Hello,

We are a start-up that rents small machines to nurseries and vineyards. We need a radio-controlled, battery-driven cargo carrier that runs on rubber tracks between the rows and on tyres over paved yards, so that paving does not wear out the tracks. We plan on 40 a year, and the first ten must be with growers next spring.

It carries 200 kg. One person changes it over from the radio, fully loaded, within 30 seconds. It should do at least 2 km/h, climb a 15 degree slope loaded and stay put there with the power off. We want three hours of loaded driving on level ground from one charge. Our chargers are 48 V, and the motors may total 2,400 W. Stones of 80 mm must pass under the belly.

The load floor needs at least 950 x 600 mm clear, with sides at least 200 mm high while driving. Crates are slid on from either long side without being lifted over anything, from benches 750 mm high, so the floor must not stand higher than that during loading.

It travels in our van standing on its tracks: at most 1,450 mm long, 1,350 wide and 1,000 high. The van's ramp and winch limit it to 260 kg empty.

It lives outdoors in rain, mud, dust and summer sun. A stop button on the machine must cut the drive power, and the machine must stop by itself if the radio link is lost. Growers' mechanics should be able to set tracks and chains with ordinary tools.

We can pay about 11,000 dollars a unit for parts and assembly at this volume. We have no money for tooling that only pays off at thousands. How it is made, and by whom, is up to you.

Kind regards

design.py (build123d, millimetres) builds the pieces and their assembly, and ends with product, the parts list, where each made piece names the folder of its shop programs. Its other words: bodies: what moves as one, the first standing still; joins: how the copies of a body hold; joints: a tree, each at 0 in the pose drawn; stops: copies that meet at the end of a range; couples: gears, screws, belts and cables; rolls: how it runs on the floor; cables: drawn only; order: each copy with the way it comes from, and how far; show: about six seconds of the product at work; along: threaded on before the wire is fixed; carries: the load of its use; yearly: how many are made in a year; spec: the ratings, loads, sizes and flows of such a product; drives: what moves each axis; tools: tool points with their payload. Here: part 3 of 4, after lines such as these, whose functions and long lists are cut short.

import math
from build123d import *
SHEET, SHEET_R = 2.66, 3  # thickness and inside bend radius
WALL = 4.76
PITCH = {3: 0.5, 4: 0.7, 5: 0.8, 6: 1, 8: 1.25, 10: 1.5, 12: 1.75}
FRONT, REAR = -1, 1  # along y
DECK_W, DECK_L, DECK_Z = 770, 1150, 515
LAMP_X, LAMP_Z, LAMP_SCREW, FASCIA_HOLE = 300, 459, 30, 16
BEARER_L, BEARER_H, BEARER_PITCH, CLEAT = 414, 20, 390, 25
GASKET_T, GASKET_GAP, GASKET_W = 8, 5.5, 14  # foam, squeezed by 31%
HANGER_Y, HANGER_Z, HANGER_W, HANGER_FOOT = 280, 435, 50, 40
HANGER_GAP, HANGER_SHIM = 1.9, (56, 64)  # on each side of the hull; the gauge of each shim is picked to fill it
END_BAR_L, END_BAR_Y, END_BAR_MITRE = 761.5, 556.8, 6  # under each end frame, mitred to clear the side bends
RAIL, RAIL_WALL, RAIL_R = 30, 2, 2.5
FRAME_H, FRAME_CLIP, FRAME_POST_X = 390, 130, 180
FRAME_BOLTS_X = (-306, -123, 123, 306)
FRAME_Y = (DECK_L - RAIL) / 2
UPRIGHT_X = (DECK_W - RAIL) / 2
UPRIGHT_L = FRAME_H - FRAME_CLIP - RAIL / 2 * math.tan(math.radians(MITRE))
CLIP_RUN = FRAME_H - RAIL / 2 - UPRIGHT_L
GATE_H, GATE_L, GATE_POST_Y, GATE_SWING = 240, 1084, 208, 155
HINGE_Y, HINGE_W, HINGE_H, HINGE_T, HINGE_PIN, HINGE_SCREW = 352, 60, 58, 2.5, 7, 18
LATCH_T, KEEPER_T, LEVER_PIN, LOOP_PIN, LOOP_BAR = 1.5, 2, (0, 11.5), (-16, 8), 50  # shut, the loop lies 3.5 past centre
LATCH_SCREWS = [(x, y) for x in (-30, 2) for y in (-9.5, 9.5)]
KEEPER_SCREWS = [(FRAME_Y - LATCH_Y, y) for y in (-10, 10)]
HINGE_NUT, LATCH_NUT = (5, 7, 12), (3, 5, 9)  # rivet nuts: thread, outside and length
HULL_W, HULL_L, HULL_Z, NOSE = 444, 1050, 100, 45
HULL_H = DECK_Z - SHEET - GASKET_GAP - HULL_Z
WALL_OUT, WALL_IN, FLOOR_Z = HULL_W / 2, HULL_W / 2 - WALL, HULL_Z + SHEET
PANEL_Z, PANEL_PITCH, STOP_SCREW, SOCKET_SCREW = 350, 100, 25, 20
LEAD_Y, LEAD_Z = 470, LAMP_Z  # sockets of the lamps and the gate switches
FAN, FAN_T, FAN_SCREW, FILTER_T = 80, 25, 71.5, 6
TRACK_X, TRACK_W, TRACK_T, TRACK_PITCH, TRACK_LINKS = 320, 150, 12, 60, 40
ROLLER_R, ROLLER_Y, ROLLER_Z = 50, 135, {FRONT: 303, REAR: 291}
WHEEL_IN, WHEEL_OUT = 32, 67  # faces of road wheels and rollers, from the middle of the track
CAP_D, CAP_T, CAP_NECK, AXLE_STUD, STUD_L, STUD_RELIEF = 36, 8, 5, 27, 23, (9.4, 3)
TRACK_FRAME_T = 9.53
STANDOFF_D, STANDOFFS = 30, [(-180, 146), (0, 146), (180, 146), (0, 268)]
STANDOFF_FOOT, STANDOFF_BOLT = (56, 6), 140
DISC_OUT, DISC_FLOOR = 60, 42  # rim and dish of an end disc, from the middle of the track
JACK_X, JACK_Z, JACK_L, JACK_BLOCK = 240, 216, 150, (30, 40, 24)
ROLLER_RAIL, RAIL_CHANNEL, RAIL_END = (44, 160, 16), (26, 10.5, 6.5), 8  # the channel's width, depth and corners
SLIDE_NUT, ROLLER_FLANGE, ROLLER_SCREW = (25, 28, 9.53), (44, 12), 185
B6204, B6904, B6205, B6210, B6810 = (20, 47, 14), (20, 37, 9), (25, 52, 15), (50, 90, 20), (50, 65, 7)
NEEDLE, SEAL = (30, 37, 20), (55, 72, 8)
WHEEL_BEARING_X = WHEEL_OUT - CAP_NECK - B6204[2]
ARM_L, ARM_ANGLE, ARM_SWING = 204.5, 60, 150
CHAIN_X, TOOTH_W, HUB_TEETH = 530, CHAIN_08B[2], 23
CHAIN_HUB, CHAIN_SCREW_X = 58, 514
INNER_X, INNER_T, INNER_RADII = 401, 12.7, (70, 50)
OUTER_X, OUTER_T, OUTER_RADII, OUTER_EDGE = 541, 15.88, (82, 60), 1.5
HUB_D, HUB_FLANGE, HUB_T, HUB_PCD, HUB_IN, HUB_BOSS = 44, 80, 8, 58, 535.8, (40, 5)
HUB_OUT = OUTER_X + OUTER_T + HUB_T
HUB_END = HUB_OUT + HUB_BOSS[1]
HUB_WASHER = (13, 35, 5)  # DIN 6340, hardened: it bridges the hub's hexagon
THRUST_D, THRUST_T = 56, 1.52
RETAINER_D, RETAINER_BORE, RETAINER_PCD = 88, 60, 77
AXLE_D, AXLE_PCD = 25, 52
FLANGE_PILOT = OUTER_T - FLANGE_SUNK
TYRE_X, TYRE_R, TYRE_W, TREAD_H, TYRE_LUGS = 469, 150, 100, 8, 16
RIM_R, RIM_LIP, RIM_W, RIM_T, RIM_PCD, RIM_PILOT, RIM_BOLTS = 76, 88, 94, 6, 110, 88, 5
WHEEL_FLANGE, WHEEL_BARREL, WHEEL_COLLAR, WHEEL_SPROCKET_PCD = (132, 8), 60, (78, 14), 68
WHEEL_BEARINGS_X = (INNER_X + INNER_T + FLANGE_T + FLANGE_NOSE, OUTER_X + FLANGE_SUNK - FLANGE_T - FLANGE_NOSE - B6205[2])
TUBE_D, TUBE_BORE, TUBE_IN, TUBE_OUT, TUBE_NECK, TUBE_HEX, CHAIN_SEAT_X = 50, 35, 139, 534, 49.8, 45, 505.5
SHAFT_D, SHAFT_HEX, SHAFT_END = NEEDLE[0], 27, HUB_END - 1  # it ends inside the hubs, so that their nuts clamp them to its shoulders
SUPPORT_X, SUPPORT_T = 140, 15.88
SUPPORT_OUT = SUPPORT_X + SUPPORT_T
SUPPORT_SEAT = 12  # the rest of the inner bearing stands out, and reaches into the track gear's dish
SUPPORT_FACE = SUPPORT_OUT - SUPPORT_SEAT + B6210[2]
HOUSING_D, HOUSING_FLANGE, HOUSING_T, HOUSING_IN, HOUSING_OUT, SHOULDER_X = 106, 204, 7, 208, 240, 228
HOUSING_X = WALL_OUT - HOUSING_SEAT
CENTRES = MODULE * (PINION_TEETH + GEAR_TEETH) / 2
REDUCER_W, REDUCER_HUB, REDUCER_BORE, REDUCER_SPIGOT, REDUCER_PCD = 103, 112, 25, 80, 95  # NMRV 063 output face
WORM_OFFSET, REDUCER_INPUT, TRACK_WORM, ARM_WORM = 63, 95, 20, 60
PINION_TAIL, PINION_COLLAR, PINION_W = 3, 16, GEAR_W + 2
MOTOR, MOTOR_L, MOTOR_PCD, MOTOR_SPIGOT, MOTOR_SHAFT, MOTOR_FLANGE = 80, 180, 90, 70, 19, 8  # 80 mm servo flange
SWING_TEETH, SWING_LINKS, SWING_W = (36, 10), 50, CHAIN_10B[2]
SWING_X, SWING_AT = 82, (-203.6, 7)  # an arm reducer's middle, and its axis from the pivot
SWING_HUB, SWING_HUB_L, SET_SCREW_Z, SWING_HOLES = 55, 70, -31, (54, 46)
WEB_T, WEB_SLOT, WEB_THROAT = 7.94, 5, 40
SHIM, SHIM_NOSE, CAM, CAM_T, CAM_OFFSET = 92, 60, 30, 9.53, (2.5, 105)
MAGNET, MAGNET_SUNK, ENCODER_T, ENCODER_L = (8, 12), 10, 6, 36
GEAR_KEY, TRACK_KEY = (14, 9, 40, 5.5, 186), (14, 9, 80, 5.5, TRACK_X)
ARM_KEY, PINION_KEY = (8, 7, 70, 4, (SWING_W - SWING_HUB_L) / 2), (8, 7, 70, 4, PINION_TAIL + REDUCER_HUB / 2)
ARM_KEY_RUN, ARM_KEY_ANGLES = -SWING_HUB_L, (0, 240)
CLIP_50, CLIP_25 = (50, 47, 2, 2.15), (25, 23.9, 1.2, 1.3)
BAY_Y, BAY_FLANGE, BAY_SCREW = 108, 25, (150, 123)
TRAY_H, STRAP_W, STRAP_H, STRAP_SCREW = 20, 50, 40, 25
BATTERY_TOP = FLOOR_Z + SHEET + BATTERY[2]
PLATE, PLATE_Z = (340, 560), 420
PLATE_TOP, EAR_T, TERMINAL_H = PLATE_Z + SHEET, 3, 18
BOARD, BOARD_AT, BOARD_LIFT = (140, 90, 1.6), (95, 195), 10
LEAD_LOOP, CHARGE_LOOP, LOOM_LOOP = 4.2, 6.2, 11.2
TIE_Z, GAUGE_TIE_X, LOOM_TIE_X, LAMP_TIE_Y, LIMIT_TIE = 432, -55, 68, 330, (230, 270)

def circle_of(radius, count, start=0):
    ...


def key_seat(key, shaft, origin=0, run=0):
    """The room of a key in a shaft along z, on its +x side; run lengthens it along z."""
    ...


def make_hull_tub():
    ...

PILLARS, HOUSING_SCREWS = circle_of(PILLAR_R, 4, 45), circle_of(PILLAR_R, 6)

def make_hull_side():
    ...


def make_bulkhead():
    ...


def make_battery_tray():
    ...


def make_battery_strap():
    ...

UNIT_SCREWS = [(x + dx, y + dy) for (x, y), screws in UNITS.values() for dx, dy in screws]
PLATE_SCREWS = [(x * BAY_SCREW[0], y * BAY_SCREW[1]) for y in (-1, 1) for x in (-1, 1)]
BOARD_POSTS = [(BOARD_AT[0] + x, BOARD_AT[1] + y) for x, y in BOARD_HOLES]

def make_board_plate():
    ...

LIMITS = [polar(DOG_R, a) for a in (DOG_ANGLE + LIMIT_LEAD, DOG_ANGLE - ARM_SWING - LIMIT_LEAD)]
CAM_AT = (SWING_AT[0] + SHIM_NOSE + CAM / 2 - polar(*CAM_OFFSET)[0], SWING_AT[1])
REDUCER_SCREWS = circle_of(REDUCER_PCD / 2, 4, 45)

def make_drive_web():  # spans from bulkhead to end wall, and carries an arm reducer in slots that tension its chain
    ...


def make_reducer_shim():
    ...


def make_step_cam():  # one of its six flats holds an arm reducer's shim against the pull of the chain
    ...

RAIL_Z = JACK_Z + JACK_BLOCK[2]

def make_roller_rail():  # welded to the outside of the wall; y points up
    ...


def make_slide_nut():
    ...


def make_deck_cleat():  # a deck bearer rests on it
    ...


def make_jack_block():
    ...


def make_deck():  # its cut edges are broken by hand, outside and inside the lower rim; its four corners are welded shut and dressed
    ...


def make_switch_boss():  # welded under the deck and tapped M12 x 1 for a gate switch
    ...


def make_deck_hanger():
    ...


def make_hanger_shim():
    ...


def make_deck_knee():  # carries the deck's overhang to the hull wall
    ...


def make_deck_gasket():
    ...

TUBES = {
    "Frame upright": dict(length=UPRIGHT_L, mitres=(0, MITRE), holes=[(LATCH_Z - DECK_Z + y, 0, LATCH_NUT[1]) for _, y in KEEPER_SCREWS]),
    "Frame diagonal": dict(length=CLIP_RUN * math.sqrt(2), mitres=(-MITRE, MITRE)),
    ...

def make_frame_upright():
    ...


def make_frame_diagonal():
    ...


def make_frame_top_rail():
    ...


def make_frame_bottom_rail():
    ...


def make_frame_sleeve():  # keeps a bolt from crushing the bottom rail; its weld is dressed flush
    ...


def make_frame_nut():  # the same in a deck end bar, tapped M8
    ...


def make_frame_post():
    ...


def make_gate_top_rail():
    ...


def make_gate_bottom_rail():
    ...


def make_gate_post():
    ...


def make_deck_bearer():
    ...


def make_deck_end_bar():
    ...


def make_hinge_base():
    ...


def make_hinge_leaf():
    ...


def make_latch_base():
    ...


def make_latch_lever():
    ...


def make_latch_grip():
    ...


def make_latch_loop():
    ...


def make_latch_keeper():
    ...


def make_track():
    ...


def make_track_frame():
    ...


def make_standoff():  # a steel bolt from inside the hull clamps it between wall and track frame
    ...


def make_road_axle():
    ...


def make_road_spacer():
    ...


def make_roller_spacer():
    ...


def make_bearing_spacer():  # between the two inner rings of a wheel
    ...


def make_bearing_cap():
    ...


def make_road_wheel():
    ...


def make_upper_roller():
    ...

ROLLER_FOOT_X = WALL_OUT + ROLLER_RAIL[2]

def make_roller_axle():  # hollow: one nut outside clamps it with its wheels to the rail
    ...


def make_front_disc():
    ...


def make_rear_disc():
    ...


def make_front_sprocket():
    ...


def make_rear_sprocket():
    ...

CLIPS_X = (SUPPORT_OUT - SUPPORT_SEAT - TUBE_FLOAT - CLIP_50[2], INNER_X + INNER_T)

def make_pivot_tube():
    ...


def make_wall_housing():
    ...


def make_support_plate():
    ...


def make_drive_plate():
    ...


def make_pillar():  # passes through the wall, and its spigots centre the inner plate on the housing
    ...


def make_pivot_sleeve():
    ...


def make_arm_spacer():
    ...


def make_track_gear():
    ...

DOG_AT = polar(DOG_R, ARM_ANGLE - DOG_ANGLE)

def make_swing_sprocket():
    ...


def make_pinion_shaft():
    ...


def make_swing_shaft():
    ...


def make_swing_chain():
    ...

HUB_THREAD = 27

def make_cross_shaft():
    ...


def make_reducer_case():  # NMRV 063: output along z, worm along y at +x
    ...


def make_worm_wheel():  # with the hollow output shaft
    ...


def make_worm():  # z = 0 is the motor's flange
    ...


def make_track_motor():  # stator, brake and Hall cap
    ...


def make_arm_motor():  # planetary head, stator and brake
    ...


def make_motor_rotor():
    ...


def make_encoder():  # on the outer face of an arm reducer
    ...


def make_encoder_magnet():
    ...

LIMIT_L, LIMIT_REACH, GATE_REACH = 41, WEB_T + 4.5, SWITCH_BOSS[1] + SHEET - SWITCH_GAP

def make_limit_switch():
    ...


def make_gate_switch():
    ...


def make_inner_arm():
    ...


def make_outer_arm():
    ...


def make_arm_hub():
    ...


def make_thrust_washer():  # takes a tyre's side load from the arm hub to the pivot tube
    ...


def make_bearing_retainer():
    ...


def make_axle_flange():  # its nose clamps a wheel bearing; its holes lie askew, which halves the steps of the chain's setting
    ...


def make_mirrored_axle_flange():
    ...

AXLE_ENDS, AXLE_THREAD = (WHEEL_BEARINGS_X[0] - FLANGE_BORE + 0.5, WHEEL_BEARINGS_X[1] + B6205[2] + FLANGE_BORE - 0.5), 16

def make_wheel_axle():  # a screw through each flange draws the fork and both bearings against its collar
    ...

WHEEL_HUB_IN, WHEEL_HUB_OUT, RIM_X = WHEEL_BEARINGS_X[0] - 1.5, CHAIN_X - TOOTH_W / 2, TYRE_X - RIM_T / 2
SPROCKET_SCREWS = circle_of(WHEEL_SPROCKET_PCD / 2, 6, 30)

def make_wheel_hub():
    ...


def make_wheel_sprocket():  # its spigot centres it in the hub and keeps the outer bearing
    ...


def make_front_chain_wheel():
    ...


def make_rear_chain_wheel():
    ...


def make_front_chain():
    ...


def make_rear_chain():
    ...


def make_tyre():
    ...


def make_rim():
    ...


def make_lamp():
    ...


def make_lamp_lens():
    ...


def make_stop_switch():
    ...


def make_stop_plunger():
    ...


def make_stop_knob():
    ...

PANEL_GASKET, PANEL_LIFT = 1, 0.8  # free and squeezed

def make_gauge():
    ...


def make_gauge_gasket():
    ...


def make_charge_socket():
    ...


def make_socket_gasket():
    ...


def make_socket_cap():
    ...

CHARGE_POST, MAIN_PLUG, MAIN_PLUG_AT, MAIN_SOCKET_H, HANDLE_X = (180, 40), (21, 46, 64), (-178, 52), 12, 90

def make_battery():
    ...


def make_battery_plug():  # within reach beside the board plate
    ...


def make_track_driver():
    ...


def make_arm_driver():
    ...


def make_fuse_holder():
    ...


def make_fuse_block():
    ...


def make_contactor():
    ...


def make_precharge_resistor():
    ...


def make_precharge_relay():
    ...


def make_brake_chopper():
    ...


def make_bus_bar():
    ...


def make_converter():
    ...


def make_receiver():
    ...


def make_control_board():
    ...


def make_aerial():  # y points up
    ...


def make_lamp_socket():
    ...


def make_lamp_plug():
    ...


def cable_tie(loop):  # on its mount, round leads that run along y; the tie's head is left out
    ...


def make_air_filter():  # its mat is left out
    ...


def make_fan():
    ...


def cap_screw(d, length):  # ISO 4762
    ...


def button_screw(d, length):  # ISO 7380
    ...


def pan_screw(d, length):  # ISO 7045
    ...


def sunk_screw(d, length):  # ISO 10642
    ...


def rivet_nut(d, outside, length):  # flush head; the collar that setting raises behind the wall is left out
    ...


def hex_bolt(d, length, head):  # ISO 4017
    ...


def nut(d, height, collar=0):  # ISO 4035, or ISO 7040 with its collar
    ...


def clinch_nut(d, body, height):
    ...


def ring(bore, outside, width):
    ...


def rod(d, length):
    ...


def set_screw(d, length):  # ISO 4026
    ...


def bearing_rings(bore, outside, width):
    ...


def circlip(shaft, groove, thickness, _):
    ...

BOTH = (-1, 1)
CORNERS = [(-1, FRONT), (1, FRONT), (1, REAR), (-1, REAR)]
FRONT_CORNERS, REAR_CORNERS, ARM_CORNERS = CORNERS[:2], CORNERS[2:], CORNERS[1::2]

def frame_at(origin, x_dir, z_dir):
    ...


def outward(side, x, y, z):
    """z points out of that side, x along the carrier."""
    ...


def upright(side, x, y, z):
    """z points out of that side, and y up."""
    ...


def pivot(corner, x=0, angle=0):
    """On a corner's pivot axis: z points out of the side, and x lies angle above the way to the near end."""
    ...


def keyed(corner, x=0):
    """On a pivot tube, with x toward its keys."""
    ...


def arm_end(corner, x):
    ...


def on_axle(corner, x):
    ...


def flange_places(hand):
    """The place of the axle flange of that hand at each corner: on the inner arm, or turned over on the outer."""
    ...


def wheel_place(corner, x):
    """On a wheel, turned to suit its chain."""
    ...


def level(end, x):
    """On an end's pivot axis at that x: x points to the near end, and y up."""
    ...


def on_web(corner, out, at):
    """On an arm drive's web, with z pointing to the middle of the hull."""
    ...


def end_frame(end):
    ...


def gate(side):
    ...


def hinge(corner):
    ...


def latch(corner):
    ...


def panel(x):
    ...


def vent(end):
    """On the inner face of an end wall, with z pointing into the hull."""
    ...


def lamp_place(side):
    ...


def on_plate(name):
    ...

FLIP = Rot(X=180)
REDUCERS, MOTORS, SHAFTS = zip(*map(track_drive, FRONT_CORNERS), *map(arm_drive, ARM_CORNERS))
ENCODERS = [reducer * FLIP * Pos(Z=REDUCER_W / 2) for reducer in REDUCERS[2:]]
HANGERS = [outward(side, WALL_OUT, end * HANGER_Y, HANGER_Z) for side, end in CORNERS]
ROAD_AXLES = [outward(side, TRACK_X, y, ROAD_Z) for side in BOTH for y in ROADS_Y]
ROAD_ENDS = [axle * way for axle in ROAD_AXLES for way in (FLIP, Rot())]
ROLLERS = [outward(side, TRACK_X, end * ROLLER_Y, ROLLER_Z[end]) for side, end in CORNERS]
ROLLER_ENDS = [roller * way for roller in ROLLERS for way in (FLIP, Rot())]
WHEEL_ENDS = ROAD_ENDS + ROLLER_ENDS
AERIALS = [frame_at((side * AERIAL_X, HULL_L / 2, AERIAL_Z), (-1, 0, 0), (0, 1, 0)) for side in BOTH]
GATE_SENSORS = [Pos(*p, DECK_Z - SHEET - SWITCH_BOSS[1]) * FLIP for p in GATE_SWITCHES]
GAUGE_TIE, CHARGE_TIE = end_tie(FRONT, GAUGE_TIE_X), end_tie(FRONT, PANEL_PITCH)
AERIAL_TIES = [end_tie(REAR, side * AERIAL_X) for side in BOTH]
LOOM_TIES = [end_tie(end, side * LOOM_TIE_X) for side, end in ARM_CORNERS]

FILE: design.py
LAMP_TIES = [upright(-side, -WALL_IN, -LAMP_TIE_Y, LEAD_Z) * Rot(Z=90 * side) for side in BOTH]
LIMIT_TIES = [upright(-side, -WALL_IN, end * LIMIT_TIE[0], LIMIT_TIE[1]) for side, end in ARM_CORNERS]
LEAD_TIES = [*LAMP_TIES, *LIMIT_TIES, *AERIAL_TIES, GAUGE_TIE]

if __name__ == "__main__":
    small_inner, small_outer = bearing_rings(*B6204)
    back_inner, back_outer = bearing_rings(*B6904)
    wheel_inner, wheel_outer = bearing_rings(*B6205)
    wall_inner, wall_outer = bearing_rings(*B6210)
    support_inner, support_outer = bearing_rings(*B6210)
    arm_inner, arm_outer = bearing_rings(*B6810)
    lock_nut, large_washer, cap_m8, pan_m4 = nut(12, 10.8, 3.6), ring(13, 37, 3), cap_screw(8, 20), pan_screw(4, 8)
    clinch_m4, clinch_m8, reducer_case = clinch_nut(4, 7.9, 2), clinch_nut(8, 12.7, 5.5), make_reducer_case()
    caps = [p * Pos(Z=WHEEL_BEARING_X + B6204[2]) for p in ROAD_ENDS + ROLLERS]
    frame_bolts = [Pos(x, e * FRAME_Y, DECK_Z) for e in BOTH for x in FRAME_BOLTS_X]
    standoff_bolts = [outward(s, WALL_IN, y, z) * FLIP for s in BOTH for y, z in STANDOFFS]
    hinge_holes = [hinge(c) * Pos(x * HINGE_SCREW, y * HINGE_SCREW) for y in BOTH for c in CORNERS for x in BOTH]
    latch_holes, keeper_holes = ([latch(c) * Pos(*p) for c in CORNERS for p in holes] for holes in (LATCH_SCREWS, KEEPER_SCREWS))
    fan_holes = [Pos(x * FAN_SCREW / 2, y * FAN_SCREW / 2) for x in BOTH for y in BOTH]
    axle_circle = [Pos(*p) for p in circle_of(AXLE_PCD / 2, 6, 30)]
    rim_circle = [Pos(*p) for p in circle_of(RIM_PCD / 2, RIM_BOLTS)]

    def at(places, piece):
        return [place * piece for place in places]

    assembly = Compound(children=[
        Pos(Z=HULL_Z) * make_hull_tub(),  # Hull tub-1
        *at([upright(s, WALL_IN, 0, HULL_Z) for s in BOTH], make_hull_side()),  # Hull side
        *at([Rot(Z=a) * Pos(0, BAY_Y, FLOOR_Z) for a in (180, 0)], make_bulkhead()),  # Bulkhead
        Pos(Z=FLOOR_Z) * make_battery_tray(),  # Battery tray-1
        *at([on_web(c, 0, (0, 0)) for c in ARM_CORNERS], make_drive_web()),  # Drive web
        *at([Pos(s * JACK_X, e * ROLLER_Y, JACK_Z) * Rot(Z=90 - 90 * s) for s, e in CORNERS], make_jack_block()),  # Jack block
        *at([upright(s, WALL_OUT, e * ROLLER_Y, RAIL_Z) for s, e in CORNERS], make_roller_rail()),  # Roller rail
        *at([Pos(s * (WALL_IN - CLEAT / 2), k * BEARER_PITCH, DECK_Z - SHEET - BEARER_H - CLEAT / 2) * Rot(X=90) for s in BOTH for k in (-1, 0, 1)], make_deck_cleat()),  # Deck cleat
        *at([p * Pos(Z=-WALL) * FLIP for p in HANGERS], clinch_m8),  # Hanger nut
        *at([pivot(c, WALL_IN) * Pos(*p) * FLIP for c in CORNERS for p in HOUSING_SCREWS], clinch_m8),  # Housing nut
        *at([Pos(x, y, PLATE_Z - SHEET) * FLIP for x, y in PLATE_SCREWS], clinch_nut(5, 8.7, 2)),  # Plate nut
        *at([frame_at((0, e * (BAY_Y + SHEET), BATTERY_TOP + STRAP_SCREW), (1, 0, 0), (0, e, 0)) for e in BOTH], clinch_nut(6, 11, 4)),  # Strap nut

        Pos(Z=DECK_Z) * make_deck(),  # Deck-1
        *at([Pos(0, k * BEARER_PITCH, DECK_Z - SHEET - BEARER_H / 2) * Pos(X=-BEARER_L / 2) for k in (-1, 0, 1)], make_deck_bearer()),  # Deck bearer

        *at([Pos(0, e * END_BAR_Y, DECK_Z - SHEET - RAIL / 2) * Rot(Z=90 + 90 * e) * Rot(X=90) * Pos(X=-END_BAR_L / 2) for e in BOTH], make_deck_end_bar()),  # Deck end bar
        *at([Pos(s * (WALL_OUT + HANGER_GAP), e * HANGER_Y, HANGER_Z) * Rot(Z=90 - 90 * s) for s, e in CORNERS], make_deck_hanger()),  # Deck hanger
        *at([Pos(s * (WALL_OUT + HANGER_GAP), e * (HANGER_Y + (HANGER_W + SHEET) / 2), DECK_Z - SHEET) * Rot(Z=90 - 90 * s) * Rot(X=90) * Pos(Z=-SHEET / 2) for s, e in CORNERS], make_deck_knee()),  # Deck knee
        *at([p * FLIP for p in GATE_SENSORS], make_switch_boss()),  # Switch boss
        *at([upright(s, WALL_OUT, e * HANGER_Y, HANGER_Z) for s, e in CORNERS], make_hanger_shim()),  # Hanger shim
        *at([p * Pos(Z=HANGER_GAP + SHEET) for p in HANGERS], cap_screw(8, 16)),  # Hanger screw
        Pos(Z=DECK_Z - SHEET - GASKET_T) * make_deck_gasket(),  # Deck gasket-1
        *at([p * Pos(Z=-SHEET - RAIL_WALL) * FLIP for p in frame_bolts], make_frame_nut()),  # Frame nut
        *at([end_frame(e) * Rot(Y=a) * Pos(X=-UPRIGHT_X) * Rot(Z=90) for e in BOTH for a in (0, 180)], make_frame_upright()),  # Frame upright
        *at([end_frame(e) * Rot(Y=a) * Pos(-UPRIGHT_X, UPRIGHT_L) * Rot(Z=45) for e in BOTH for a in (0, 180)], make_frame_diagonal()),  # Frame diagonal
        *at([end_frame(e) * Pos(CLIP_RUN - UPRIGHT_X, FRAME_H - RAIL / 2) for e in BOTH], make_frame_top_rail()),  # Frame top rail
        *at([end_frame(e) * Pos(RAIL - DECK_W / 2, RAIL / 2) for e in BOTH], make_frame_bottom_rail()),  # Frame bottom rail
        *at([p * Pos(Z=RAIL - RAIL_WALL) * FLIP for p in frame_bolts], make_frame_sleeve()),  # Frame sleeve
        *at([end_frame(e) * Pos(s * FRAME_POST_X, RAIL) * Rot(Z=90) for e in BOTH for s in BOTH], make_frame_post()),  # Frame post
        *at([p * Pos(Z=RAIL) for p in frame_bolts], ring(8.4, 16, 1.6)),  # Frame washer
        *at([p * Pos(Z=RAIL + 1.6) for p in frame_bolts], button_screw(8, 55)),  # Frame bolt
        *at([gate(s) * Pos(-GATE_L / 2, 0, RAIL / 2) for s in BOTH], make_gate_bottom_rail()),  # Gate bottom rail
        *at([gate(s) * Pos(-GATE_L / 2, 0, GATE_H - RAIL / 2) for s in BOTH], make_gate_top_rail()),  # Gate top rail
        *at([gate(s) * Pos(e * y, 0, RAIL) * Rot(Y=-90) for s in BOTH for e in BOTH for y in (GATE_POST_Y, (GATE_L - RAIL) / 2)], make_gate_post()),  # Gate post
        *at(map(hinge, CORNERS), make_hinge_base()),  # Hinge base
        *at(map(hinge, CORNERS), make_hinge_leaf()),  # Hinge leaf
        *at(hinge_holes, rivet_nut(*HINGE_NUT)),  # Hinge nut
        *at([p * Pos(Z=HINGE_T) for p in hinge_holes], button_screw(5, 16)),  # Hinge screw
        *at(map(latch, CORNERS), make_latch_base()),  # Latch base
        *at(map(latch, CORNERS), make_latch_lever()),  # Latch lever
        *at(map(latch, CORNERS), make_latch_grip()),  # Latch grip
        *at(map(latch, CORNERS), make_latch_loop()),  # Latch loop
        *at(map(latch, CORNERS), make_latch_keeper()),  # Latch keeper
        *at(latch_holes, rivet_nut(*LATCH_NUT)),  # Latch nut
        *at(keeper_holes, rivet_nut(*LATCH_NUT)),  # Keeper nut
        *at([p * Pos(Z=LATCH_T) for p in latch_holes], button_screw(3, 12)),  # Latch screw
        *at([p * Pos(Z=KEEPER_T) for p in keeper_holes], button_screw(3, 12)),  # Keeper screw

        *at([outward(1, s * TRACK_X, 0, 0) for s in BOTH], make_track()),  # Track
        *at([outward(1, s * TRACK_X - TRACK_FRAME_T / 2, 0, 0) for s in BOTH], make_track_frame()),  # Track frame
        *at([outward(s, WALL_OUT, y, z) for s in BOTH for y, z in STANDOFFS], make_standoff()),  # Standoff
        *at(standoff_bolts, large_washer),  # Wall washer
        *at([p * Pos(Z=3) for p in standoff_bolts], cap_screw(12, STANDOFF_BOLT)),  # Standoff screw
        *at([outward(s, TRACK_X + TRACK_FRAME_T / 2, y, z) for s in BOTH for y, z in STANDOFFS], ring(13, 24, 2.5)),  # Standoff washer
        *at([outward(s, TRACK_X + TRACK_FRAME_T / 2 + 2.5, y, z) for s in BOTH for y, z in STANDOFFS], lock_nut),  # Standoff nut
        *at(ROAD_AXLES, make_road_axle()),  # Road axle
        *at([p * Pos(Z=TRACK_FRAME_T / 2) for p in ROAD_ENDS], make_road_spacer()),  # Road spacer
        *at([p * Pos(Z=WHEEL_OUT) for p in ROAD_ENDS], make_road_wheel()),  # Road wheel
        *at([p * Pos(Z=WHEEL_BEARING_X) for p in WHEEL_ENDS], small_inner),  # Roller inner ring
        *at([p * Pos(Z=WHEEL_BEARING_X) for p in WHEEL_ENDS], small_outer),  # Roller outer ring
        *at([p * Pos(Z=WHEEL_IN) for p in WHEEL_ENDS], back_inner),  # Back inner ring
        *at([p * Pos(Z=WHEEL_IN) for p in WHEEL_ENDS], back_outer),  # Back outer ring
        *at([p * Pos(Z=WHEEL_IN + B6904[2]) for p in WHEEL_ENDS], make_bearing_spacer()),  # Bearing spacer
        *at(caps, make_bearing_cap()),  # Bearing cap
        *at([p * Pos(Z=CAP_T) for p in caps], lock_nut),  # Axle nut
        *at([p * Pos(Z=WHEEL_OUT) for p in ROLLER_ENDS], make_upper_roller()),  # Upper roller
        *at([p * Pos(Z=-WHEEL_IN) for p in ROLLERS], make_roller_spacer()),  # Roller spacer
        *at([p * Pos(Z=ROLLER_FOOT_X - TRACK_X) for p in ROLLERS], make_roller_axle()),  # Roller axle
        *at([p * Pos(Z=WALL_OUT + RAIL_CHANNEL[1] - SLIDE_NUT[2] - TRACK_X) for p in ROLLERS], make_slide_nut()),  # Slide nut
        *at([p * Pos(Z=WALL_OUT + 1 + ROLLER_SCREW - TRACK_X) for p in ROLLERS], rod(12, ROLLER_SCREW)),  # Roller screw
        *at([Pos(s * JACK_X, e * ROLLER_Y, ROLLER_Z[e] - ROLLER_FLANGE[0] / 2 - JACK_L) * FLIP * Rot(Z=30) for s, e in CORNERS], hex_bolt(12, JACK_L, 7.5)),  # Jack screw
        *at([Pos(s * JACK_X, e * ROLLER_Y, JACK_Z) * FLIP * Rot(Z=30) for s, e in CORNERS], nut(12, 6)),  # Jack nut

        *at([keyed(c, TUBE_IN) for c in CORNERS], make_pivot_tube()),  # Pivot tube
        *at([pivot(c, x) for c in CORNERS for x in (TUBE_IN + 1, TUBE_OUT - 1 - NEEDLE[2])], ring(SHAFT_D + 0.04, *NEEDLE[1:])),  # Needle bearing
        *at([pivot(c, HOUSING_X) for c in CORNERS], make_wall_housing()),  # Wall housing
        *at([pivot(c, HOUSING_X + HOUSING_T) * Pos(*p) for c in CORNERS for p in HOUSING_SCREWS], button_screw(8, 20)),  # Housing screw
        *at([pivot(c, SHOULDER_X - B6210[2]) for c in CORNERS], wall_inner),  # Wall inner ring
        *at([pivot(c, SHOULDER_X - B6210[2]) for c in CORNERS], wall_outer),  # Wall outer ring
        *at([pivot(c, HOUSING_OUT - SEAL[2]) for c in CORNERS], ring(*SEAL)),  # Shaft seal
        *at([pivot(c, SUPPORT_X, 90) for c in FRONT_CORNERS], make_drive_plate()),  # Drive plate
        *at([pivot(c, SUPPORT_X, 90) for c in REAR_CORNERS], make_support_plate()),  # Support plate
        *at([pivot(c, SUPPORT_OUT - SUPPORT_SEAT) for c in CORNERS], support_inner),  # Support inner ring
        *at([pivot(c, SUPPORT_OUT - SUPPORT_SEAT) for c in CORNERS], support_outer),  # Support outer ring
        *at([pivot(c, SUPPORT_OUT) * Pos(*p) for c in CORNERS for p in PILLARS], make_pillar()),  # Pillar
        *at([pivot(c, HOUSING_X + HOUSING_T) * Pos(*p) for c in CORNERS for p in PILLARS], cap_screw(10, 90)),  # Pillar screw
        *at([pivot(c, x) for c in CORNERS for x in CLIPS_X], circlip(*CLIP_50)),  # Tube circlip
        *at([keyed(c, SUPPORT_FACE) for c in FRONT_CORNERS], make_track_gear()),  # Track gear
        *at(map(keyed, FRONT_CORNERS), key_seat(GEAR_KEY, TUBE_D)),  # Gear key
        *at([pivot(c, SUPPORT_FACE) for c in REAR_CORNERS], make_pivot_sleeve()),  # Pivot sleeve
        *at(map(keyed, CORNERS), key_seat(TRACK_KEY, TUBE_D)),  # Track key
        *at([keyed(c, TRACK_X) for c in FRONT_CORNERS], make_front_sprocket()),  # Front sprocket
        *at([keyed(c, TRACK_X) for c in REAR_CORNERS], make_rear_sprocket()),  # Rear sprocket
        *at([keyed(c, TRACK_X) * way for c in FRONT_CORNERS for way in (FLIP, Rot())], make_front_disc()),  # Front disc
        *at([keyed(c, TRACK_X) * way for c in REAR_CORNERS for way in (FLIP, Rot())], make_rear_disc()),  # Rear disc
        *at([pivot(c, TRACK_X + DISC_FLOOR) for c in CORNERS], make_arm_spacer()),  # Arm spacer
        *at([keyed(c, CHAIN_X) for c in FRONT_CORNERS], make_front_chain_wheel()),  # Front chain wheel
        *at([keyed(c, CHAIN_X) for c in REAR_CORNERS], make_rear_chain_wheel()),  # Rear chain wheel
        *at([keyed(c, CHAIN_SCREW_X) * Rot(Y=-90) * Pos(Z=TUBE_HEX / 2 + 6) for c in CORNERS], set_screw(6, 6)),  # Chain set screw

        *at(REDUCERS[:2], reducer_case),  # Track reducer
        *at(REDUCERS[2:], reducer_case),  # Arm reducer
        *at([p * Pos(Z=PINION_KEY[4]) for p in SHAFTS[:2]], make_worm_wheel()),  # Track worm wheel
        *at([p * Pos(Z=PINION_KEY[4]) for p in SHAFTS[2:]], make_worm_wheel()),  # Arm worm wheel
        *at(MOTORS[:2], make_worm()),  # Track worm
        *at(MOTORS[2:], make_worm()),  # Arm worm
        *at(MOTORS[:2], make_track_motor()),  # Track motor
        *at(MOTORS[2:], make_arm_motor()),  # Arm motor
        *at(MOTORS[:2], make_motor_rotor()),  # Track rotor
        *at(MOTORS[2:], make_motor_rotor()),  # Arm rotor
        *at([m * Pos(*p, MOTOR_FLANGE) for m in MOTORS for p in circle_of(MOTOR_PCD / 2, 4, 45)], cap_screw(6, 20)),  # Motor screw
        *at([pivot(c, SUPPORT_OUT, 90) * Pos(CENTRES + x, y) for c in FRONT_CORNERS for x, y in REDUCER_SCREWS], button_screw(8, 25)),  # Reducer screw
        *at(SHAFTS[:2], make_pinion_shaft()),  # Pinion shaft
        *at(SHAFTS[2:], make_swing_shaft()),  # Swing shaft
        *at(SHAFTS, key_seat(PINION_KEY, REDUCER_BORE)),  # Reducer key
        *at([p * Pos(Z=PINION_TAIL - CLIP_25[2]) for p in SHAFTS], circlip(*CLIP_25)),  # Reducer circlip
        *at([p * Pos(Z=REDUCER_W / 2) for p in REDUCERS[2:]], make_reducer_shim()),  # Reducer shim
        *at([on_web(c, -WEB_T, SWING_AT) * Pos(*p) for c in ARM_CORNERS for p in REDUCER_SCREWS], ring(8.4, 16, 1.6)),  # Web washer
        *at([on_web(c, -WEB_T - 1.6, SWING_AT) * Pos(*p) for c in ARM_CORNERS for p in REDUCER_SCREWS], button_screw(8, 25)),  # Web screw
        *at(ENCODERS, make_encoder()),  # Encoder
        *at([p * Pos(Z=MAGNET_SUNK) for p in SHAFTS[2:]], make_encoder_magnet()),  # Encoder magnet
        *at([p * Pos(*q, ENCODER_T) for p in ENCODERS for q in REDUCER_SCREWS[::2]], button_screw(8, 16)),  # Encoder screw
        *at([on_web(c, CAM_T, CAM_AT) for c in ARM_CORNERS], make_step_cam()),  # Step cam
        *at([on_web(c, -WEB_T, CAM_AT) for c in ARM_CORNERS], button_screw(8, 16)),  # Cam screw
        *at([on_web(c, 0, p) * FLIP for c in ARM_CORNERS for p in LIMITS], make_limit_switch()),  # Limit switch
        *at([level(end, 0) for end in BOTH], make_swing_chain()),  # Swing chain

        *at([pivot(c, 0, ARM_ANGLE) for c in ARM_CORNERS], make_cross_shaft()),  # Cross shaft
        *at([pivot(c, 0, ARM_ANGLE) for c in ARM_CORNERS], make_swing_sprocket()),  # Swing sprocket
        *at([pivot(c, 0, ARM_ANGLE) * Rot(Z=a) for c in ARM_CORNERS for a in ARM_KEY_ANGLES], key_seat(ARM_KEY, SHAFT_D)),  # Arm key
        *at([pivot(c, SET_SCREW_Z, ARM_ANGLE) * Rot(Z=a) * Rot(Y=90) * Pos(Z=SHAFT_D / 2 + ARM_KEY[1] - ARM_KEY[3] + 10) for c in ARM_CORNERS for a in ARM_KEY_ANGLES], set_screw(6, 10)),  # Swing set screw
        *at([pivot(c, SWING_W / 2, ARM_ANGLE) * Pos(*DOG_AT) for c in ARM_CORNERS], cap_screw(8, 16)),  # Stop dog
        *at([pivot(c, INNER_X, ARM_ANGLE) for c in CORNERS], make_inner_arm()),  # Inner arm
        *at([pivot(c, CLIPS_X[1] - B6810[2]) for c in CORNERS], arm_inner),  # Arm inner ring
        *at([pivot(c, CLIPS_X[1] - B6810[2]) for c in CORNERS], arm_outer),  # Arm outer ring
        *at([pivot(c, CLIPS_X[1], ARM_ANGLE) for c in CORNERS], make_bearing_retainer()),  # Bearing retainer
        *at([pivot(c, CLIPS_X[1] + SHEET, ARM_ANGLE) * Pos(*p) for c in CORNERS for p in circle_of(RETAINER_PCD / 2, 4, 45)], cap_screw(5, 12)),  # Retainer screw
        *at([pivot(c, OUTER_X, ARM_ANGLE) for c in CORNERS], make_outer_arm()),  # Outer arm
        *at([pivot(c, OUTER_X + OUTER_T, ARM_ANGLE) for c in CORNERS], make_arm_hub()),  # Arm hub
        *at([pivot(c, HUB_IN - THRUST_T) for c in CORNERS], make_thrust_washer()),  # Thrust washer
        *at([pivot(c, HUB_OUT, ARM_ANGLE) * Pos(*p) for c in CORNERS for p in circle_of(HUB_PCD / 2, 6, 30)], cap_m8),  # Hub screw
        *at([pivot(c, HUB_END + STUD_L) for c in CORNERS], rod(12, 45)),  # Hub stud
        *at([pivot(c, HUB_END) for c in CORNERS], ring(*HUB_WASHER)),  # Hub washer
        *at([pivot(c, HUB_END + HUB_WASHER[2]) for c in CORNERS], lock_nut),  # Hub nut
        *at(flange_places(1), make_axle_flange()),  # Axle flange
        *at(flange_places(-1), make_mirrored_axle_flange()),  # Mirrored axle flange
        *at([arm_end(c, INNER_X) * FLIP * q for c in CORNERS for q in axle_circle], cap_screw(8, 25)),  # Inner axle screw
        *at([arm_end(c, OUTER_X + OUTER_T) * q for c in CORNERS for q in axle_circle], cap_m8),  # Axle screw
        *at([on_axle(c, AXLE_ENDS[0]) for c in CORNERS], make_wheel_axle()),  # Wheel axle
        *at([p for c in CORNERS for p in (arm_end(c, INNER_X + INNER_T - FLANGE_PILOT) * FLIP, arm_end(c, OUTER_X + OUTER_T))], sunk_screw(8, 30)),  # Axle end screw
        *at([on_axle(c, x) for c in CORNERS for x in WHEEL_BEARINGS_X], wheel_inner),  # Wheel inner ring
        *at([on_axle(c, x) for c in CORNERS for x in WHEEL_BEARINGS_X], wheel_outer),  # Wheel outer ring
        *at([wheel_place(c, TYRE_X) for c in CORNERS], make_wheel_hub()),  # Wheel hub
        *at([wheel_place(c, CHAIN_X) for c in CORNERS], make_wheel_sprocket()),  # Wheel sprocket
        *at([wheel_place(c, CHAIN_X + TOOTH_W / 2) * Pos(*p) for c in CORNERS for p in SPROCKET_SCREWS], sunk_screw(6, 20)),  # Sprocket screw
        *at([wheel_place(c, TYRE_X) for c in CORNERS], make_rim()),  # Rim
        *at([wheel_place(c, TYRE_X) for c in CORNERS], make_tyre()),  # Tyre
        *at([wheel_place(c, RIM_X - WHEEL_FLANGE[1]) * p * FLIP for c in CORNERS for p in rim_circle], hex_bolt(10, 30, 6.4)),  # Wheel bolt
        *at([wheel_place(c, RIM_X + RIM_T) * p for c in CORNERS for p in rim_circle], ring(10.5, 20, 2)),  # Wheel washer
        *at([wheel_place(c, RIM_X + RIM_T + 2) * p for c in CORNERS for p in rim_circle], nut(10, 8.4, 3)),  # Wheel nut
        *at([level(e, s * CHAIN_X) * Rot(Z=ARM_ANGLE) for s, e in FRONT_CORNERS], make_front_chain()),  # Front chain
        *at([level(e, s * CHAIN_X) * Rot(Z=ARM_ANGLE) for s, e in REAR_CORNERS], make_rear_chain()),  # Rear chain

        *at(map(lamp_place, BOTH), make_lamp()),  # Lamp
        *at(map(lamp_place, BOTH), make_lamp_lens()),  # Lamp lens
        *at([lamp_place(s) * Pos(k * LAMP_SCREW, 0, -SHEET) * FLIP for s in BOTH for k in BOTH], pan_m4),  # Lamp screw
        panel(-PANEL_PITCH) * make_stop_switch(),  # Stop switch-1
        panel(-PANEL_PITCH) * make_stop_plunger(),  # Stop plunger-1
        panel(-PANEL_PITCH) * make_stop_knob(),  # Stop knob-1
        *at([panel(k * STOP_SCREW - PANEL_PITCH) for k in BOTH], pan_screw(5, 10)),  # Switch screw
        panel(0) * make_gauge_gasket(),  # Gauge gasket-1
        panel(0) * Pos(Z=PANEL_LIFT) * make_gauge(),  # Gauge-1
        panel(PANEL_PITCH) * make_socket_gasket(),  # Socket gasket-1
        panel(PANEL_PITCH) * Pos(Z=PANEL_LIFT) * make_charge_socket(),  # Charge socket-1
        panel(PANEL_PITCH) * Pos(Z=PANEL_LIFT) * make_socket_cap(),  # Socket cap-1
        *at([panel(k * SOCKET_SCREW + PANEL_PITCH) * Pos(Z=PANEL_LIFT + EAR_T) for k in BOTH], pan_screw(4, 10)),  # Socket screw
        *at([panel(k * SOCKET_SCREW + PANEL_PITCH) * Pos(Z=-SHEET) * FLIP for k in BOTH], clinch_m4),  # Socket nut
        *at([outward(s, WALL_OUT, -LEAD_Y, LEAD_Z) for s in BOTH], make_lamp_socket()),  # Lamp socket
        *at([outward(s, WALL_OUT, -LEAD_Y, LEAD_Z) for s in BOTH], make_lamp_plug()),  # Lamp plug
        *at([outward(s, WALL_OUT, LEAD_Y, LEAD_Z) for s in BOTH], make_lamp_socket()),  # Gate socket
        *at([outward(s, WALL_OUT, LEAD_Y, LEAD_Z) for s in BOTH], make_lamp_plug()),  # Gate plug
        *at(GATE_SENSORS, make_gate_switch()),  # Gate switch
        *at(map(vent, BOTH), make_air_filter()),  # Air filter
        vent(REAR) * Pos(Z=FILTER_T) * make_fan(),  # Fan-1
        *at([vent(FRONT) * p * Pos(Z=-SHEET) * FLIP for p in fan_holes], pan_screw(4, 16)),  # Filter screw
        *at([vent(REAR) * p * Pos(Z=-SHEET) * FLIP for p in fan_holes], pan_screw(4, 40)),  # Fan screw
        *at([vent(e) * p * Pos(Z=z) for e, z in ((FRONT, FILTER_T), (REAR, FILTER_T + FAN_T)) for p in fan_holes], nut(4, 3.2, 1.8)),  # Vent nut
        *at(AERIALS, make_aerial()),  # Aerial
        *at([p * Pos(Z=-SHEET) * FLIP for p in AERIALS], nut(12, 6)),  # Aerial nut
        Pos(Z=FLOOR_Z + SHEET) * make_battery(),  # Battery-1
        Pos(*MAIN_PLUG_AT, BATTERY_TOP + MAIN_SOCKET_H) * make_battery_plug(),  # Battery plug-1
        Pos(Z=BATTERY_TOP) * make_battery_strap(),  # Battery strap-1
        *at([frame_at((0, e * (BAY_Y - SHEET), BATTERY_TOP + STRAP_SCREW), (1, 0, 0), (0, -e, 0)) for e in BOTH], cap_screw(6, 12)),  # Strap screw
        Pos(Z=PLATE_Z) * make_board_plate(),  # Board plate-1
        *at([Pos(x, y, PLATE_TOP) for x, y in PLATE_SCREWS], pan_screw(5, 10)),  # Plate screw
        on_plate("Track driver") * make_track_driver(),  # Track driver-1
        *at([on_plate("Front arm driver"), on_plate("Rear arm driver")], make_arm_driver()),  # Arm driver
        on_plate("Fuse holder") * make_fuse_holder(),  # Fuse holder-1
        on_plate("Fuse block") * make_fuse_block(),  # Fuse block-1
        on_plate("Contactor") * make_contactor(),  # Contactor-1
        on_plate("Precharge resistor") * make_precharge_resistor(),  # Precharge resistor-1
        on_plate("Precharge relay") * make_precharge_relay(),  # Precharge relay-1
        on_plate("Brake chopper") * make_brake_chopper(),  # Brake chopper-1
        *at([on_plate("Plus bar"), on_plate("Minus bar")], make_bus_bar()),  # Bus bar
        on_plate("Converter") * make_converter(),  # Converter-1
        on_plate("Receiver") * make_receiver(),  # Receiver-1
        *at([Pos(x, y, PLATE_TOP + EAR_T) for x, y in UNIT_SCREWS], pan_m4),  # Unit screw
        *at([Pos(x, y, PLATE_Z) * FLIP for x, y in UNIT_SCREWS], clinch_m4),  # Unit nut
        *at([Pos(x, y, PLATE_Z) for x, y in BOARD_POSTS], ring(3, 4.2, BOARD_LIFT)),  # Board post
        Pos(*BOARD_AT, PLATE_Z + BOARD_LIFT) * make_control_board(),  # Control board-1
        *at([Pos(x, y, PLATE_Z + BOARD_LIFT + BOARD[2]) for x, y in BOARD_POSTS], pan_screw(3, 6)),  # Board screw
        *at(LEAD_TIES, cable_tie(LEAD_LOOP)),  # Lead tie
        *at(LOOM_TIES, cable_tie(LOOM_LOOP)),  # Loom tie
        CHARGE_TIE * cable_tie(CHARGE_LOOP),  # Charge tie-1
    ])


SIDE, END = {-1: "right", 1: "left"}, {FRONT: "front", REAR: "rear"}
X, Y, Z = [1, 0, 0], [0, 1, 0], [0, 0, 1]
PAINT, PLASTIC, RUBBER, ZINC = "#141416 paint", "#18181a plastic", "#26282b rubber", "zinc steel"
AL_SHEET, AL_BAR, AL_TUBE, AL_HARD = "aluminium 5052-H32", "aluminium 6061-T6", "aluminium 6063-T6", "aluminium 7075-T6"
ALLOY, POM, ANODISED = "alloy steel 42CrMo4", "acetal (POM)", "#1b1b1e anodised"

MADE = {
    (AL_SHEET, PAINT): ["Hull tub", "Hull side", "Bulkhead", "Battery tray", "Drive web", "Deck", "Deck hanger", "Deck knee"],
    (AL_SHEET, "aluminium"): ["Battery strap", "Board plate", "Reducer shim", "Hanger shim"],
    (AL_SHEET, ANODISED): ["Bearing retainer"],
    (AL_TUBE, PAINT): list(TUBES),
    (AL_BAR, PAINT): ["Jack block", "Roller rail", "Deck cleat", "Switch boss", "Frame sleeve", "Frame nut", "Track frame", "Inner arm", "Outer arm"],
    (AL_BAR, ANODISED): ["Standoff", "Road wheel", "Upper roller", "Road spacer", "Roller spacer", "Wall housing", "Arm spacer", "Axle flange", "Mirrored axle flange",
                         "Front sprocket", "Rear sprocket"],
    (AL_BAR, "aluminium"): ["Drive plate", "Support plate", "Step cam", "Pivot sleeve", "Bearing cap", "Bearing spacer"],
    (AL_HARD, "aluminium"): ["Pillar"],
    (AL_HARD, ANODISED): ["Pivot tube", "Wheel hub", "Roller axle", "Swing sprocket"],
    (POM, PLASTIC): ["Front disc", "Rear disc"],
    ("steel C45", ZINC): ["Road axle", "Wheel axle", "Slide nut"],
    ("steel C45", "blackened steel"): ["Front chain wheel", "Rear chain wheel", "Wheel sprocket"],
    (ALLOY, ZINC): ["Arm hub"],
    (ALLOY, "blackened steel"): ["Pinion shaft", "Track gear", "Swing shaft"],
    ("hardened shaft steel", "steel"): ["Cross shaft"],
    ("phosphor bronze", "bronze"): ["Thrust washer"],
    ("foam", RUBBER): ["Deck gasket"],
    ("FR4", "green"): ["Control board"],
}
STANDARD = {
    "ISO7380 M8x55": ["Frame bolt"], "ISO7380 M8x25": ["Reducer screw", "Web screw"], "ISO7380 M8x20": ["Housing screw"], "ISO7380 M8x16": ["Encoder screw", "Cam screw"],
    "ISO7380 M5x16": ["Hinge screw"], "ISO7380 M3x12": ["Latch screw", "Keeper screw"], "ISO10642 M8x30": ["Axle end screw"], "ISO10642 M6x20": ["Sprocket screw"],
    "ISO4762 M12x140": ["Standoff screw"], "ISO4762 M10x90": ["Pillar screw"], "ISO4762 M8x25": ["Inner axle screw"], "ISO4762 M8x20": ["Hub screw", "Axle screw"],
    "ISO4762 M8x16": ["Hanger screw", "Stop dog"], "ISO4762 M6x20": ["Motor screw"], "ISO4762 M6x12": ["Strap screw"], "ISO4762 M5x12": ["Retainer screw"],
    "ISO7045 M5x10": ["Switch screw", "Plate screw"], "ISO7045 M4x40": ["Fan screw"], "ISO7045 M4x16": ["Filter screw"], "ISO7045 M4x10": ["Socket screw"],
    "ISO7045 M4x8": ["Lamp screw", "Unit screw"], "ISO7045 M3x6": ["Board screw"],
    "ISO4017 M12x150": ["Jack screw"], "ISO4017 M10x30": ["Wheel bolt"], "ISO4026 M6x10": ["Swing set screw"], "ISO4026 M6x6": ["Chain set screw"],
    "ISO7040 M12": ["Standoff nut", "Axle nut", "Hub nut"], "ISO7040 M10": ["Wheel nut"], "ISO10511 M4": ["Vent nut"], "ISO4035 M12": ["Jack nut"], "ISO4035 M12x1.5": ["Aerial nut"],
    "ISO7089 M12": ["Standoff washer"], "ISO7089 M10": ["Wheel washer"], "ISO7089 M8": ["Web washer", "Frame washer"], "ROD M12x45": ["Hub stud"], "ROD M12x185": ["Roller screw"],
    "CLINCH M4": ["Unit nut", "Socket nut"], "CLINCH M5": ["Plate nut"], "CLINCH M6": ["Strap nut"], "STANDOFF M3x10": ["Board post"],
}  # Every screw and stud without a lock nut is set with medium thread locker
YELLOW_ZINC = ["Axle end screw", "Switch screw", "Socket screw"]


def thread(d, start, end, male=False, pitch=None):
    return {"male": male, "d": d, "pitch": pitch or PITCH[d], "from": list(start), "to": list(end)}


def bought(name, material, finish, parts, **more):
    """The parts of one bought unit, each with its grams."""
    return {part: {"bought": name, "material": material, "finish": finish, "grams": grams, **more} for part, grams in parts.items()}


def bought_key(part, key):
    w, h, length = key[:3]
    return bought(f"parallel key DIN 6885 {w}x{h}x{length}, hardened and tempered", ALLOY, "steel", {part: round(w * h * (length - 0.2 * w) * 0.00785)})


def bought_rivet_nut(size, parts):
    d, _, length = size
    return bought(f"rivet nut M{d}, flush head", "mild steel S235", ZINC, parts, threads=[thread(d, (0, 0, 1.4 * d - length), (0, 0, -length))])


def bought_reducer(kind, ratio):
    name = f"worm reducer NMRV 063, {ratio}:1"
    threads = [thread(8, (*p, s * REDUCER_W / 2), (*p, s * (REDUCER_W / 2 - 14))) for s in BOTH for p in circle_of(REDUCER_PCD / 2, 4, 45)]
    threads += [thread(6, (WORM_OFFSET + u, REDUCER_INPUT, v), (WORM_OFFSET + u, REDUCER_INPUT - 13, v)) for u, v in circle_of(MOTOR_PCD / 2, 4, 45)]
    return {**bought(name, "aluminium A380", "#3f6f9e paint", {f"{kind} reducer": 3400}, threads=threads),
            **bought(name, "phosphor bronze", "steel", {f"{kind} worm wheel": 2200}), **bought(name, "case-hardening steel 16MnCr5", "steel", {f"{kind} worm": 600})}


LATCH, WHEEL, STOP = "adjustable toggle latch 4001, 100 kg, with red grip and padlock eye", "pneumatic wheel 300 x 100 on split rim, 250 kg", "emergency disconnect switch ED125, 80 V 125 A, push-pull, with auxiliary contact"
LAMP_UNIT, SOCKET = "LED lamp 12 V 3 W, IP67", "charging socket 60 V 15 A with cap"
BATTERY_PACK = "LiFePO4 battery pack 48 V 40 Ah, 120 A, with BMS protection and thermistor, two handles and an SB120 main plug"
SOCKET_THREADS, PLUG_THREAD = [thread(12, (0, 0, 0), (0, 0, -8), True, 1.5), thread(12, (0, 0, 5), (0, 0, 14), True, 1)], [thread(12, (0, 0, 6), (0, 0, 14), pitch=1)]
PIECES = {
    **{name: {"folder": name.lower().replace(" ", "_"), "material": material, "finish": finish} for (material, finish), names in MADE.items() for name in names},
    **{name: {"bought": size, "finish": "brass" if name in YELLOW_ZINC else ZINC} for size, names in STANDARD.items() for name in names},
    **bought_rivet_nut(HINGE_NUT, {"Hinge nut": 1.7}), **bought_rivet_nut(LATCH_NUT, {"Latch nut": 0.8, "Keeper nut": 0.8}),
    **bought("BEARING 6204", "bearing steel 100Cr6", "steel", {"Roller inner ring": 37, "Roller outer ring": 70}),  # sealed, and with C3 play for their press
    **bought("ball bearing 6904-2RS C3", "bearing steel 100Cr6", "steel", {"Back inner ring": 13, "Back outer ring": 24}),
    **bought("BEARING 6205", "bearing steel 100Cr6", "steel", {"Wheel inner ring": 45, "Wheel outer ring": 83}),
    **bought("self-clinching nut M8", "stainless steel 304", "steel", {"Housing nut": 4, "Hanger nut": 4}, threads=[thread(8, (0, 0, 5.5), (0, 0, -0.9))]),
    **bought("washer ISO 7093 M12", "mild steel S235", ZINC, {"Wall washer": 22}),
    **bought("washer DIN 6340 M12, hardened and tempered to 350 HV", "steel C45", ZINC, {"Hub washer": 33}),
    **bought("torque hinge 60 x 58, 2 Nm, with a stop at 155 degrees", "stainless steel 304", "stainless steel", {"Hinge base": 60, "Hinge leaf": 48}),
    **bought(LATCH, "steel DC01", ZINC, {"Latch base": 16, "Latch lever": 20, "Latch loop": 16}),
    **bought(LATCH, "PVC", "#d8281e plastic", {"Latch grip": 4}),
    **bought("keeper for toggle latch 4001", "steel DC01", ZINC, {"Latch keeper": 12}),
    **bought("rubber track 150 x 60 x 40, corded belt", "rubber NR", RUBBER, {"Track": 7050}),
    **bought("ball bearing 6210-2RS C3", "bearing steel 100Cr6", "steel", {"Wall inner ring": 160, "Wall outer ring": 300}),
    **bought("ball bearing 6210-2RS C3", "bearing steel 100Cr6", "steel", {"Support inner ring": 160, "Support outer ring": 300}),
    **bought("ball bearing 6810-2RS C3", "bearing steel 100Cr6", "steel", {"Arm inner ring": 18, "Arm outer ring": 34}),
    **bought("needle bearing HK3020-2RS", "bearing steel 100Cr6", "steel", {"Needle bearing": 36}),
    **bought("shaft seal 55 x 72 x 8", "rubber NBR", RUBBER, {"Shaft seal": 22}),
    **bought("spiral circlip 50x2 without lugs, for a DIN 471 groove", "spring steel", "blackened steel", {"Tube circlip": 10}, flexible=True),
    **bought("circlip DIN 471 25x1.2", "spring steel", "blackened steel", {"Reducer circlip": 2}, flexible=True),
    **bought_key("Gear key", GEAR_KEY), **bought_key("Track key", TRACK_KEY), **bought_key("Reducer key", PINION_KEY), **bought_key("Arm key", ARM_KEY),
    **bought("roller chain 08B-1, 54 links", ALLOY, "steel", {"Front chain": 470}), **bought("roller chain 08B-1, 52 links", ALLOY, "steel", {"Rear chain": 455}),
    **bought("roller chain 10B-2, 50 links", ALLOY, "steel", {"Swing chain": 1460}),
    **bought(WHEEL, "rubber NR", RUBBER, {"Tyre": 2200}), **bought(WHEEL, "steel DC01", PAINT, {"Rim": 1200}),
    **bought_reducer("Track", TRACK_WORM), **bought_reducer("Arm", ARM_WORM),
    **bought("brushless motor 48 V 1000 W 3000 rpm 3.2 Nm, Hall sensors, spring brake", "aluminium 6063-T6", PAINT, {"Track motor": 2700, "Track rotor": 1000}),
    **bought("brushless motor 48 V 200 W with 10:1 planetary head, 300 rpm 6 Nm, Hall sensors, spring brake", "aluminium 6063-T6", "#55585c paint", {"Arm motor": 1900, "Arm rotor": 700}),
    **bought("multi-turn absolute magnetic encoder 12 V, RS-485", AL_BAR, "aluminium", {"Encoder": 210, "Encoder magnet": 4}),
    **bought("inductive limit switch M12, 12 V NPN, 4 mm", "brass C360", "chrome", {"Limit switch": 30}, threads=[thread(12, (0, 0, 0), (0, 0, -LIMIT_REACH), True, 1)]),
    **bought("inductive switch M12, 12 V NPN, 4 mm, flush, IP67", "brass C360", "chrome", {"Gate switch": 25}, threads=[thread(12, (0, 0, 0), (0, 0, -GATE_REACH), True, 1)]),
    **bought(LAMP_UNIT, "aluminium A380", PAINT, {"Lamp": 55}, threads=[thread(4, (x, 0, 0), (x, 0, 6.5)) for x in (-LAMP_SCREW, LAMP_SCREW)]),
    **bought(LAMP_UNIT, "PC", "white plastic", {"Lamp lens": 13}),
    **bought(STOP, "PA6-GF30 V0", PLASTIC, {"Stop switch": 330}, threads=[thread(5, (x, 0, -SHEET), (x, 0, -SHEET - 10)) for x in (-STOP_SCREW, STOP_SCREW)]),
    **bought(STOP, "stainless steel 303", "steel", {"Stop plunger": 28}, threads=[thread(8, (0, 0, 17), (0, 0, 29), True)]),
    **bought("mushroom knob 57 mm, M8, for ED125", "PA6", "#e8231e plastic", {"Stop knob": 40}, threads=[thread(8, (0, 0, 17), (0, 0, 31))]),
    **bought("battery gauge 48 V 0.3 W, snap-in", "ABS", PLASTIC, {"Gauge": 25}), **bought("bezel gasket 1 mm for battery gauge", "rubber EPDM", RUBBER, {"Gauge gasket": 1}),
    **bought(SOCKET, "PA6-GF30 V0", PLASTIC, {"Charge socket": 22}), **bought(SOCKET, "rubber EPDM", RUBBER, {"Socket cap": 6}),
    **bought("flange gasket 1 mm for charging socket", "rubber EPDM", RUBBER, {"Socket gasket": 1}),
    **bought("panel socket M12, 2 poles, 4 A, IP67", "brass C360", "chrome", {"Lamp socket": 16}, threads=SOCKET_THREADS),
    **bought("cable plug M12, 2 poles, 4 A, IP67", "TPU", PLASTIC, {"Lamp plug": 12}, threads=PLUG_THREAD),
    **bought("panel socket M12, 3 poles, 4 A, IP67", "brass C360", "chrome", {"Gate socket": 16}, threads=SOCKET_THREADS),
    **bought("cable plug M12, 3 poles, 4 A, IP67", "TPU", PLASTIC, {"Gate plug": 12}, threads=PLUG_THREAD),
    **bought("fan 80 x 25, 12 V 3 W, 70 m3/h, IP55", "PBT-GF30 V0", PLASTIC, {"Fan": 85}), **bought("air filter for 80 mm fan", "ABS V0", PLASTIC, {"Air filter": 15}),
    **bought("hinged dipole aerial 2.4 GHz, M12 bulkhead, IP67", "TPE", PLASTIC, {"Aerial": 28}, threads=[thread(12, (0, 0, 0), (0, 0, -11), True, 1.5)]),
    **bought(BATTERY_PACK, "ABS V0", "#2a5db0 plastic", {"Battery": 15500}), **bought(BATTERY_PACK, "PC V0", "#8a8d91 plastic", {"Battery plug": 90}),
    **bought("dual brushless driver 48 V, 2 x 50 A peak, RS-485, enable input, brake outputs", "aluminium 6063-T6", ANODISED, {"Track driver": 900}),
    **bought("brushless driver 48 V, 15 A peak, RS-485, enable input, brake output", "aluminium 6063-T6", ANODISED, {"Arm driver": 260}),
    **bought("ANL fuse 125 A 80 V in holder", "PC V0", "#b8341f plastic", {"Fuse holder": 90}),
    **bought("fuse block 58 V with three blade fuses: 5 A, 15 A, 15 A", "PC V0", PLASTIC, {"Fuse block": 70}),
    **bought("contactor 48 V 125 A, 12 V 6 W coil with suppressor, auxiliary contact", "PBT-GF30 V0", PLASTIC, {"Contactor": 380}),
    **bought("precharge resistor 22 ohm 50 W", "aluminium 6063-T6", "brass", {"Precharge resistor": 32}),
    **bought("relay 60 V 10 A, 12 V 1 W coil, with screw terminals", "PBT-GF30 V0", PLASTIC, {"Precharge relay": 40}),
    **bought("brake chopper 48 V, clamps at 60 V, with 3 ohm resistor, 1200 W for 2 s", "aluminium 6063-T6", ANODISED, {"Brake chopper": 280}),
    **bought("bus bar 150 A, five M5 studs", "brass C360", "brass", {"Bus bar": 95}),
    **bought("DC converter 48 V to 12 V 60 W, fused", "aluminium A380", "aluminium", {"Converter": 170}),
    **bought("radio receiver 2.4 GHz, 5 V, S.BUS, with fail-safe", "ABS", "#d9d9d9 plastic", {"Receiver": 18}),
    **bought("self-adhesive tie mount 19 x 19 with cable tie 3.6 x 140", "PA6", PLASTIC, {"Lead tie": 1.3, "Charge tie": 1.3, "Loom tie": 1.4}),
}
PIECES["Cross shaft"]["threads"] = [thread(12, (0, 0, s * SHAFT_END), (0, 0, s * (SHAFT_END - HUB_THREAD))) for s in BOTH]


def copies(piece, index, each=1):
    """The copies of a piece in its index-th place, where each place has that many."""
    return [f"{piece}-{index * each + k + 1}" for k in range(each)]


def copy(piece, index):
    return f"{piece}-{index + 1}"


def one_each(index, *pieces):
    return [copy(piece, index) for piece in pieces]


def point(place, *local):
    return list((place * Pos(*local)).position)


def way(place, *local):
    return list((place * Pos(*local)).position - place.position)


def hinge_joint(name, on, at, axis, **more):
    return {"name": name, "type": "hinge", "on": on, "moves": name, "at": at, "axis": axis, **more}


def put(names, toward, travel):
    return {"put": names if isinstance(names, list) else [names], "from": toward, "travel": travel}


def put_along(names, *path):
    return {"put": names if isinstance(names, list) else [names], "path": list(path)}


def group(name, first, *steps):
    return {"group": name, "steps": [{"put": first if isinstance(first, list) else [first]}, *steps]}


def dropped(names, *moves):
    """Lowered into the hull from above, then brought home by these moves, which count from its place outward."""
    return put_along(names, *moves, [0, 0, HULL_H])


bodies, joints, joins, couples, stops, drives = {"hull": ["Hull tub-1"]}, [], [], [], [], []
BELOW = [0, 0, -1]
# Steps of assembly, stage by stage
welding, fittings, rollers, running_gear, pivots, right_drive, arm_drives, supports, cross_shafts, sprockets, tracks, arms, rails = ([] for _ in range(13))

# Hull and deck: TIG welds
joins += [[part, "Hull tub-1", "weld"] for part in [*copies("Hull side", 0, 2), *copies("Bulkhead", 0, 2), *copies("Drive web", 0, 2), "Battery tray-1"]]
joins += [[bulkhead, side, "weld"] for bulkhead in copies("Bulkhead", 0, 2) for side in copies("Hull side", 0, 2)]
joins += [[*one_each(k, "Drive web", "Bulkhead"), "weld"] for k in range(2)]
joins += [[part, "Deck-1", "weld"] for part in copies("Deck bearer", 0, 3) + copies("Deck end bar", 0, 2) + copies("Deck hanger", 0, 4) + copies("Deck knee", 0, 4) + copies("Switch boss", 0, 2)]
joins += [[*one_each(k, "Deck knee", "Deck hanger"), "weld"] for k in range(4)]
joins += [[copy("Frame nut", k), copy("Deck end bar", k // 4), "weld"] for k in range(8)] + [[post, "Board plate-1", "press"] for post in copies("Board post", 0, 4)]
joins += [[copy("Plate nut", k), copy("Bulkhead", k // 2), "press"] for k in range(4)] + [[*one_each(k, "Strap nut", "Bulkhead"), "press"] for k in range(2)]
joins += [["Deck gasket-1", "Deck-1", "glue"], ["Gauge-1", "Hull tub-1", "snap"]]
joins += [[part, "Board plate-1", "press"] for part in copies("Unit nut", 0, len(UNIT_SCREWS))] + [[part, "Hull tub-1", "press"] for part in copies("Socket nut", 0, 2)]
joins.append(["Stop switch-1", "Hull tub-1", "glue"])  # bedded in sealant, which holds nothing
welding += [{"put": ["Hull tub-1"]}, put("Hull side-1", [-1, 0, 0], 30), put("Hull side-2", X, 30), dropped("Battery tray-1")]
for n, end in enumerate(BOTH):
    welding += [dropped(copy("Drive web", n), [0, 0, 30], [0, -end * 30, 0]),
                group(f"{END[end]} bulkhead", copy("Bulkhead", n), put(copies("Plate nut", n, 2), BELOW, 10), put(copy("Strap nut", n), [0, end, 0], 10)),
                dropped(f"@{END[end]} bulkhead")]
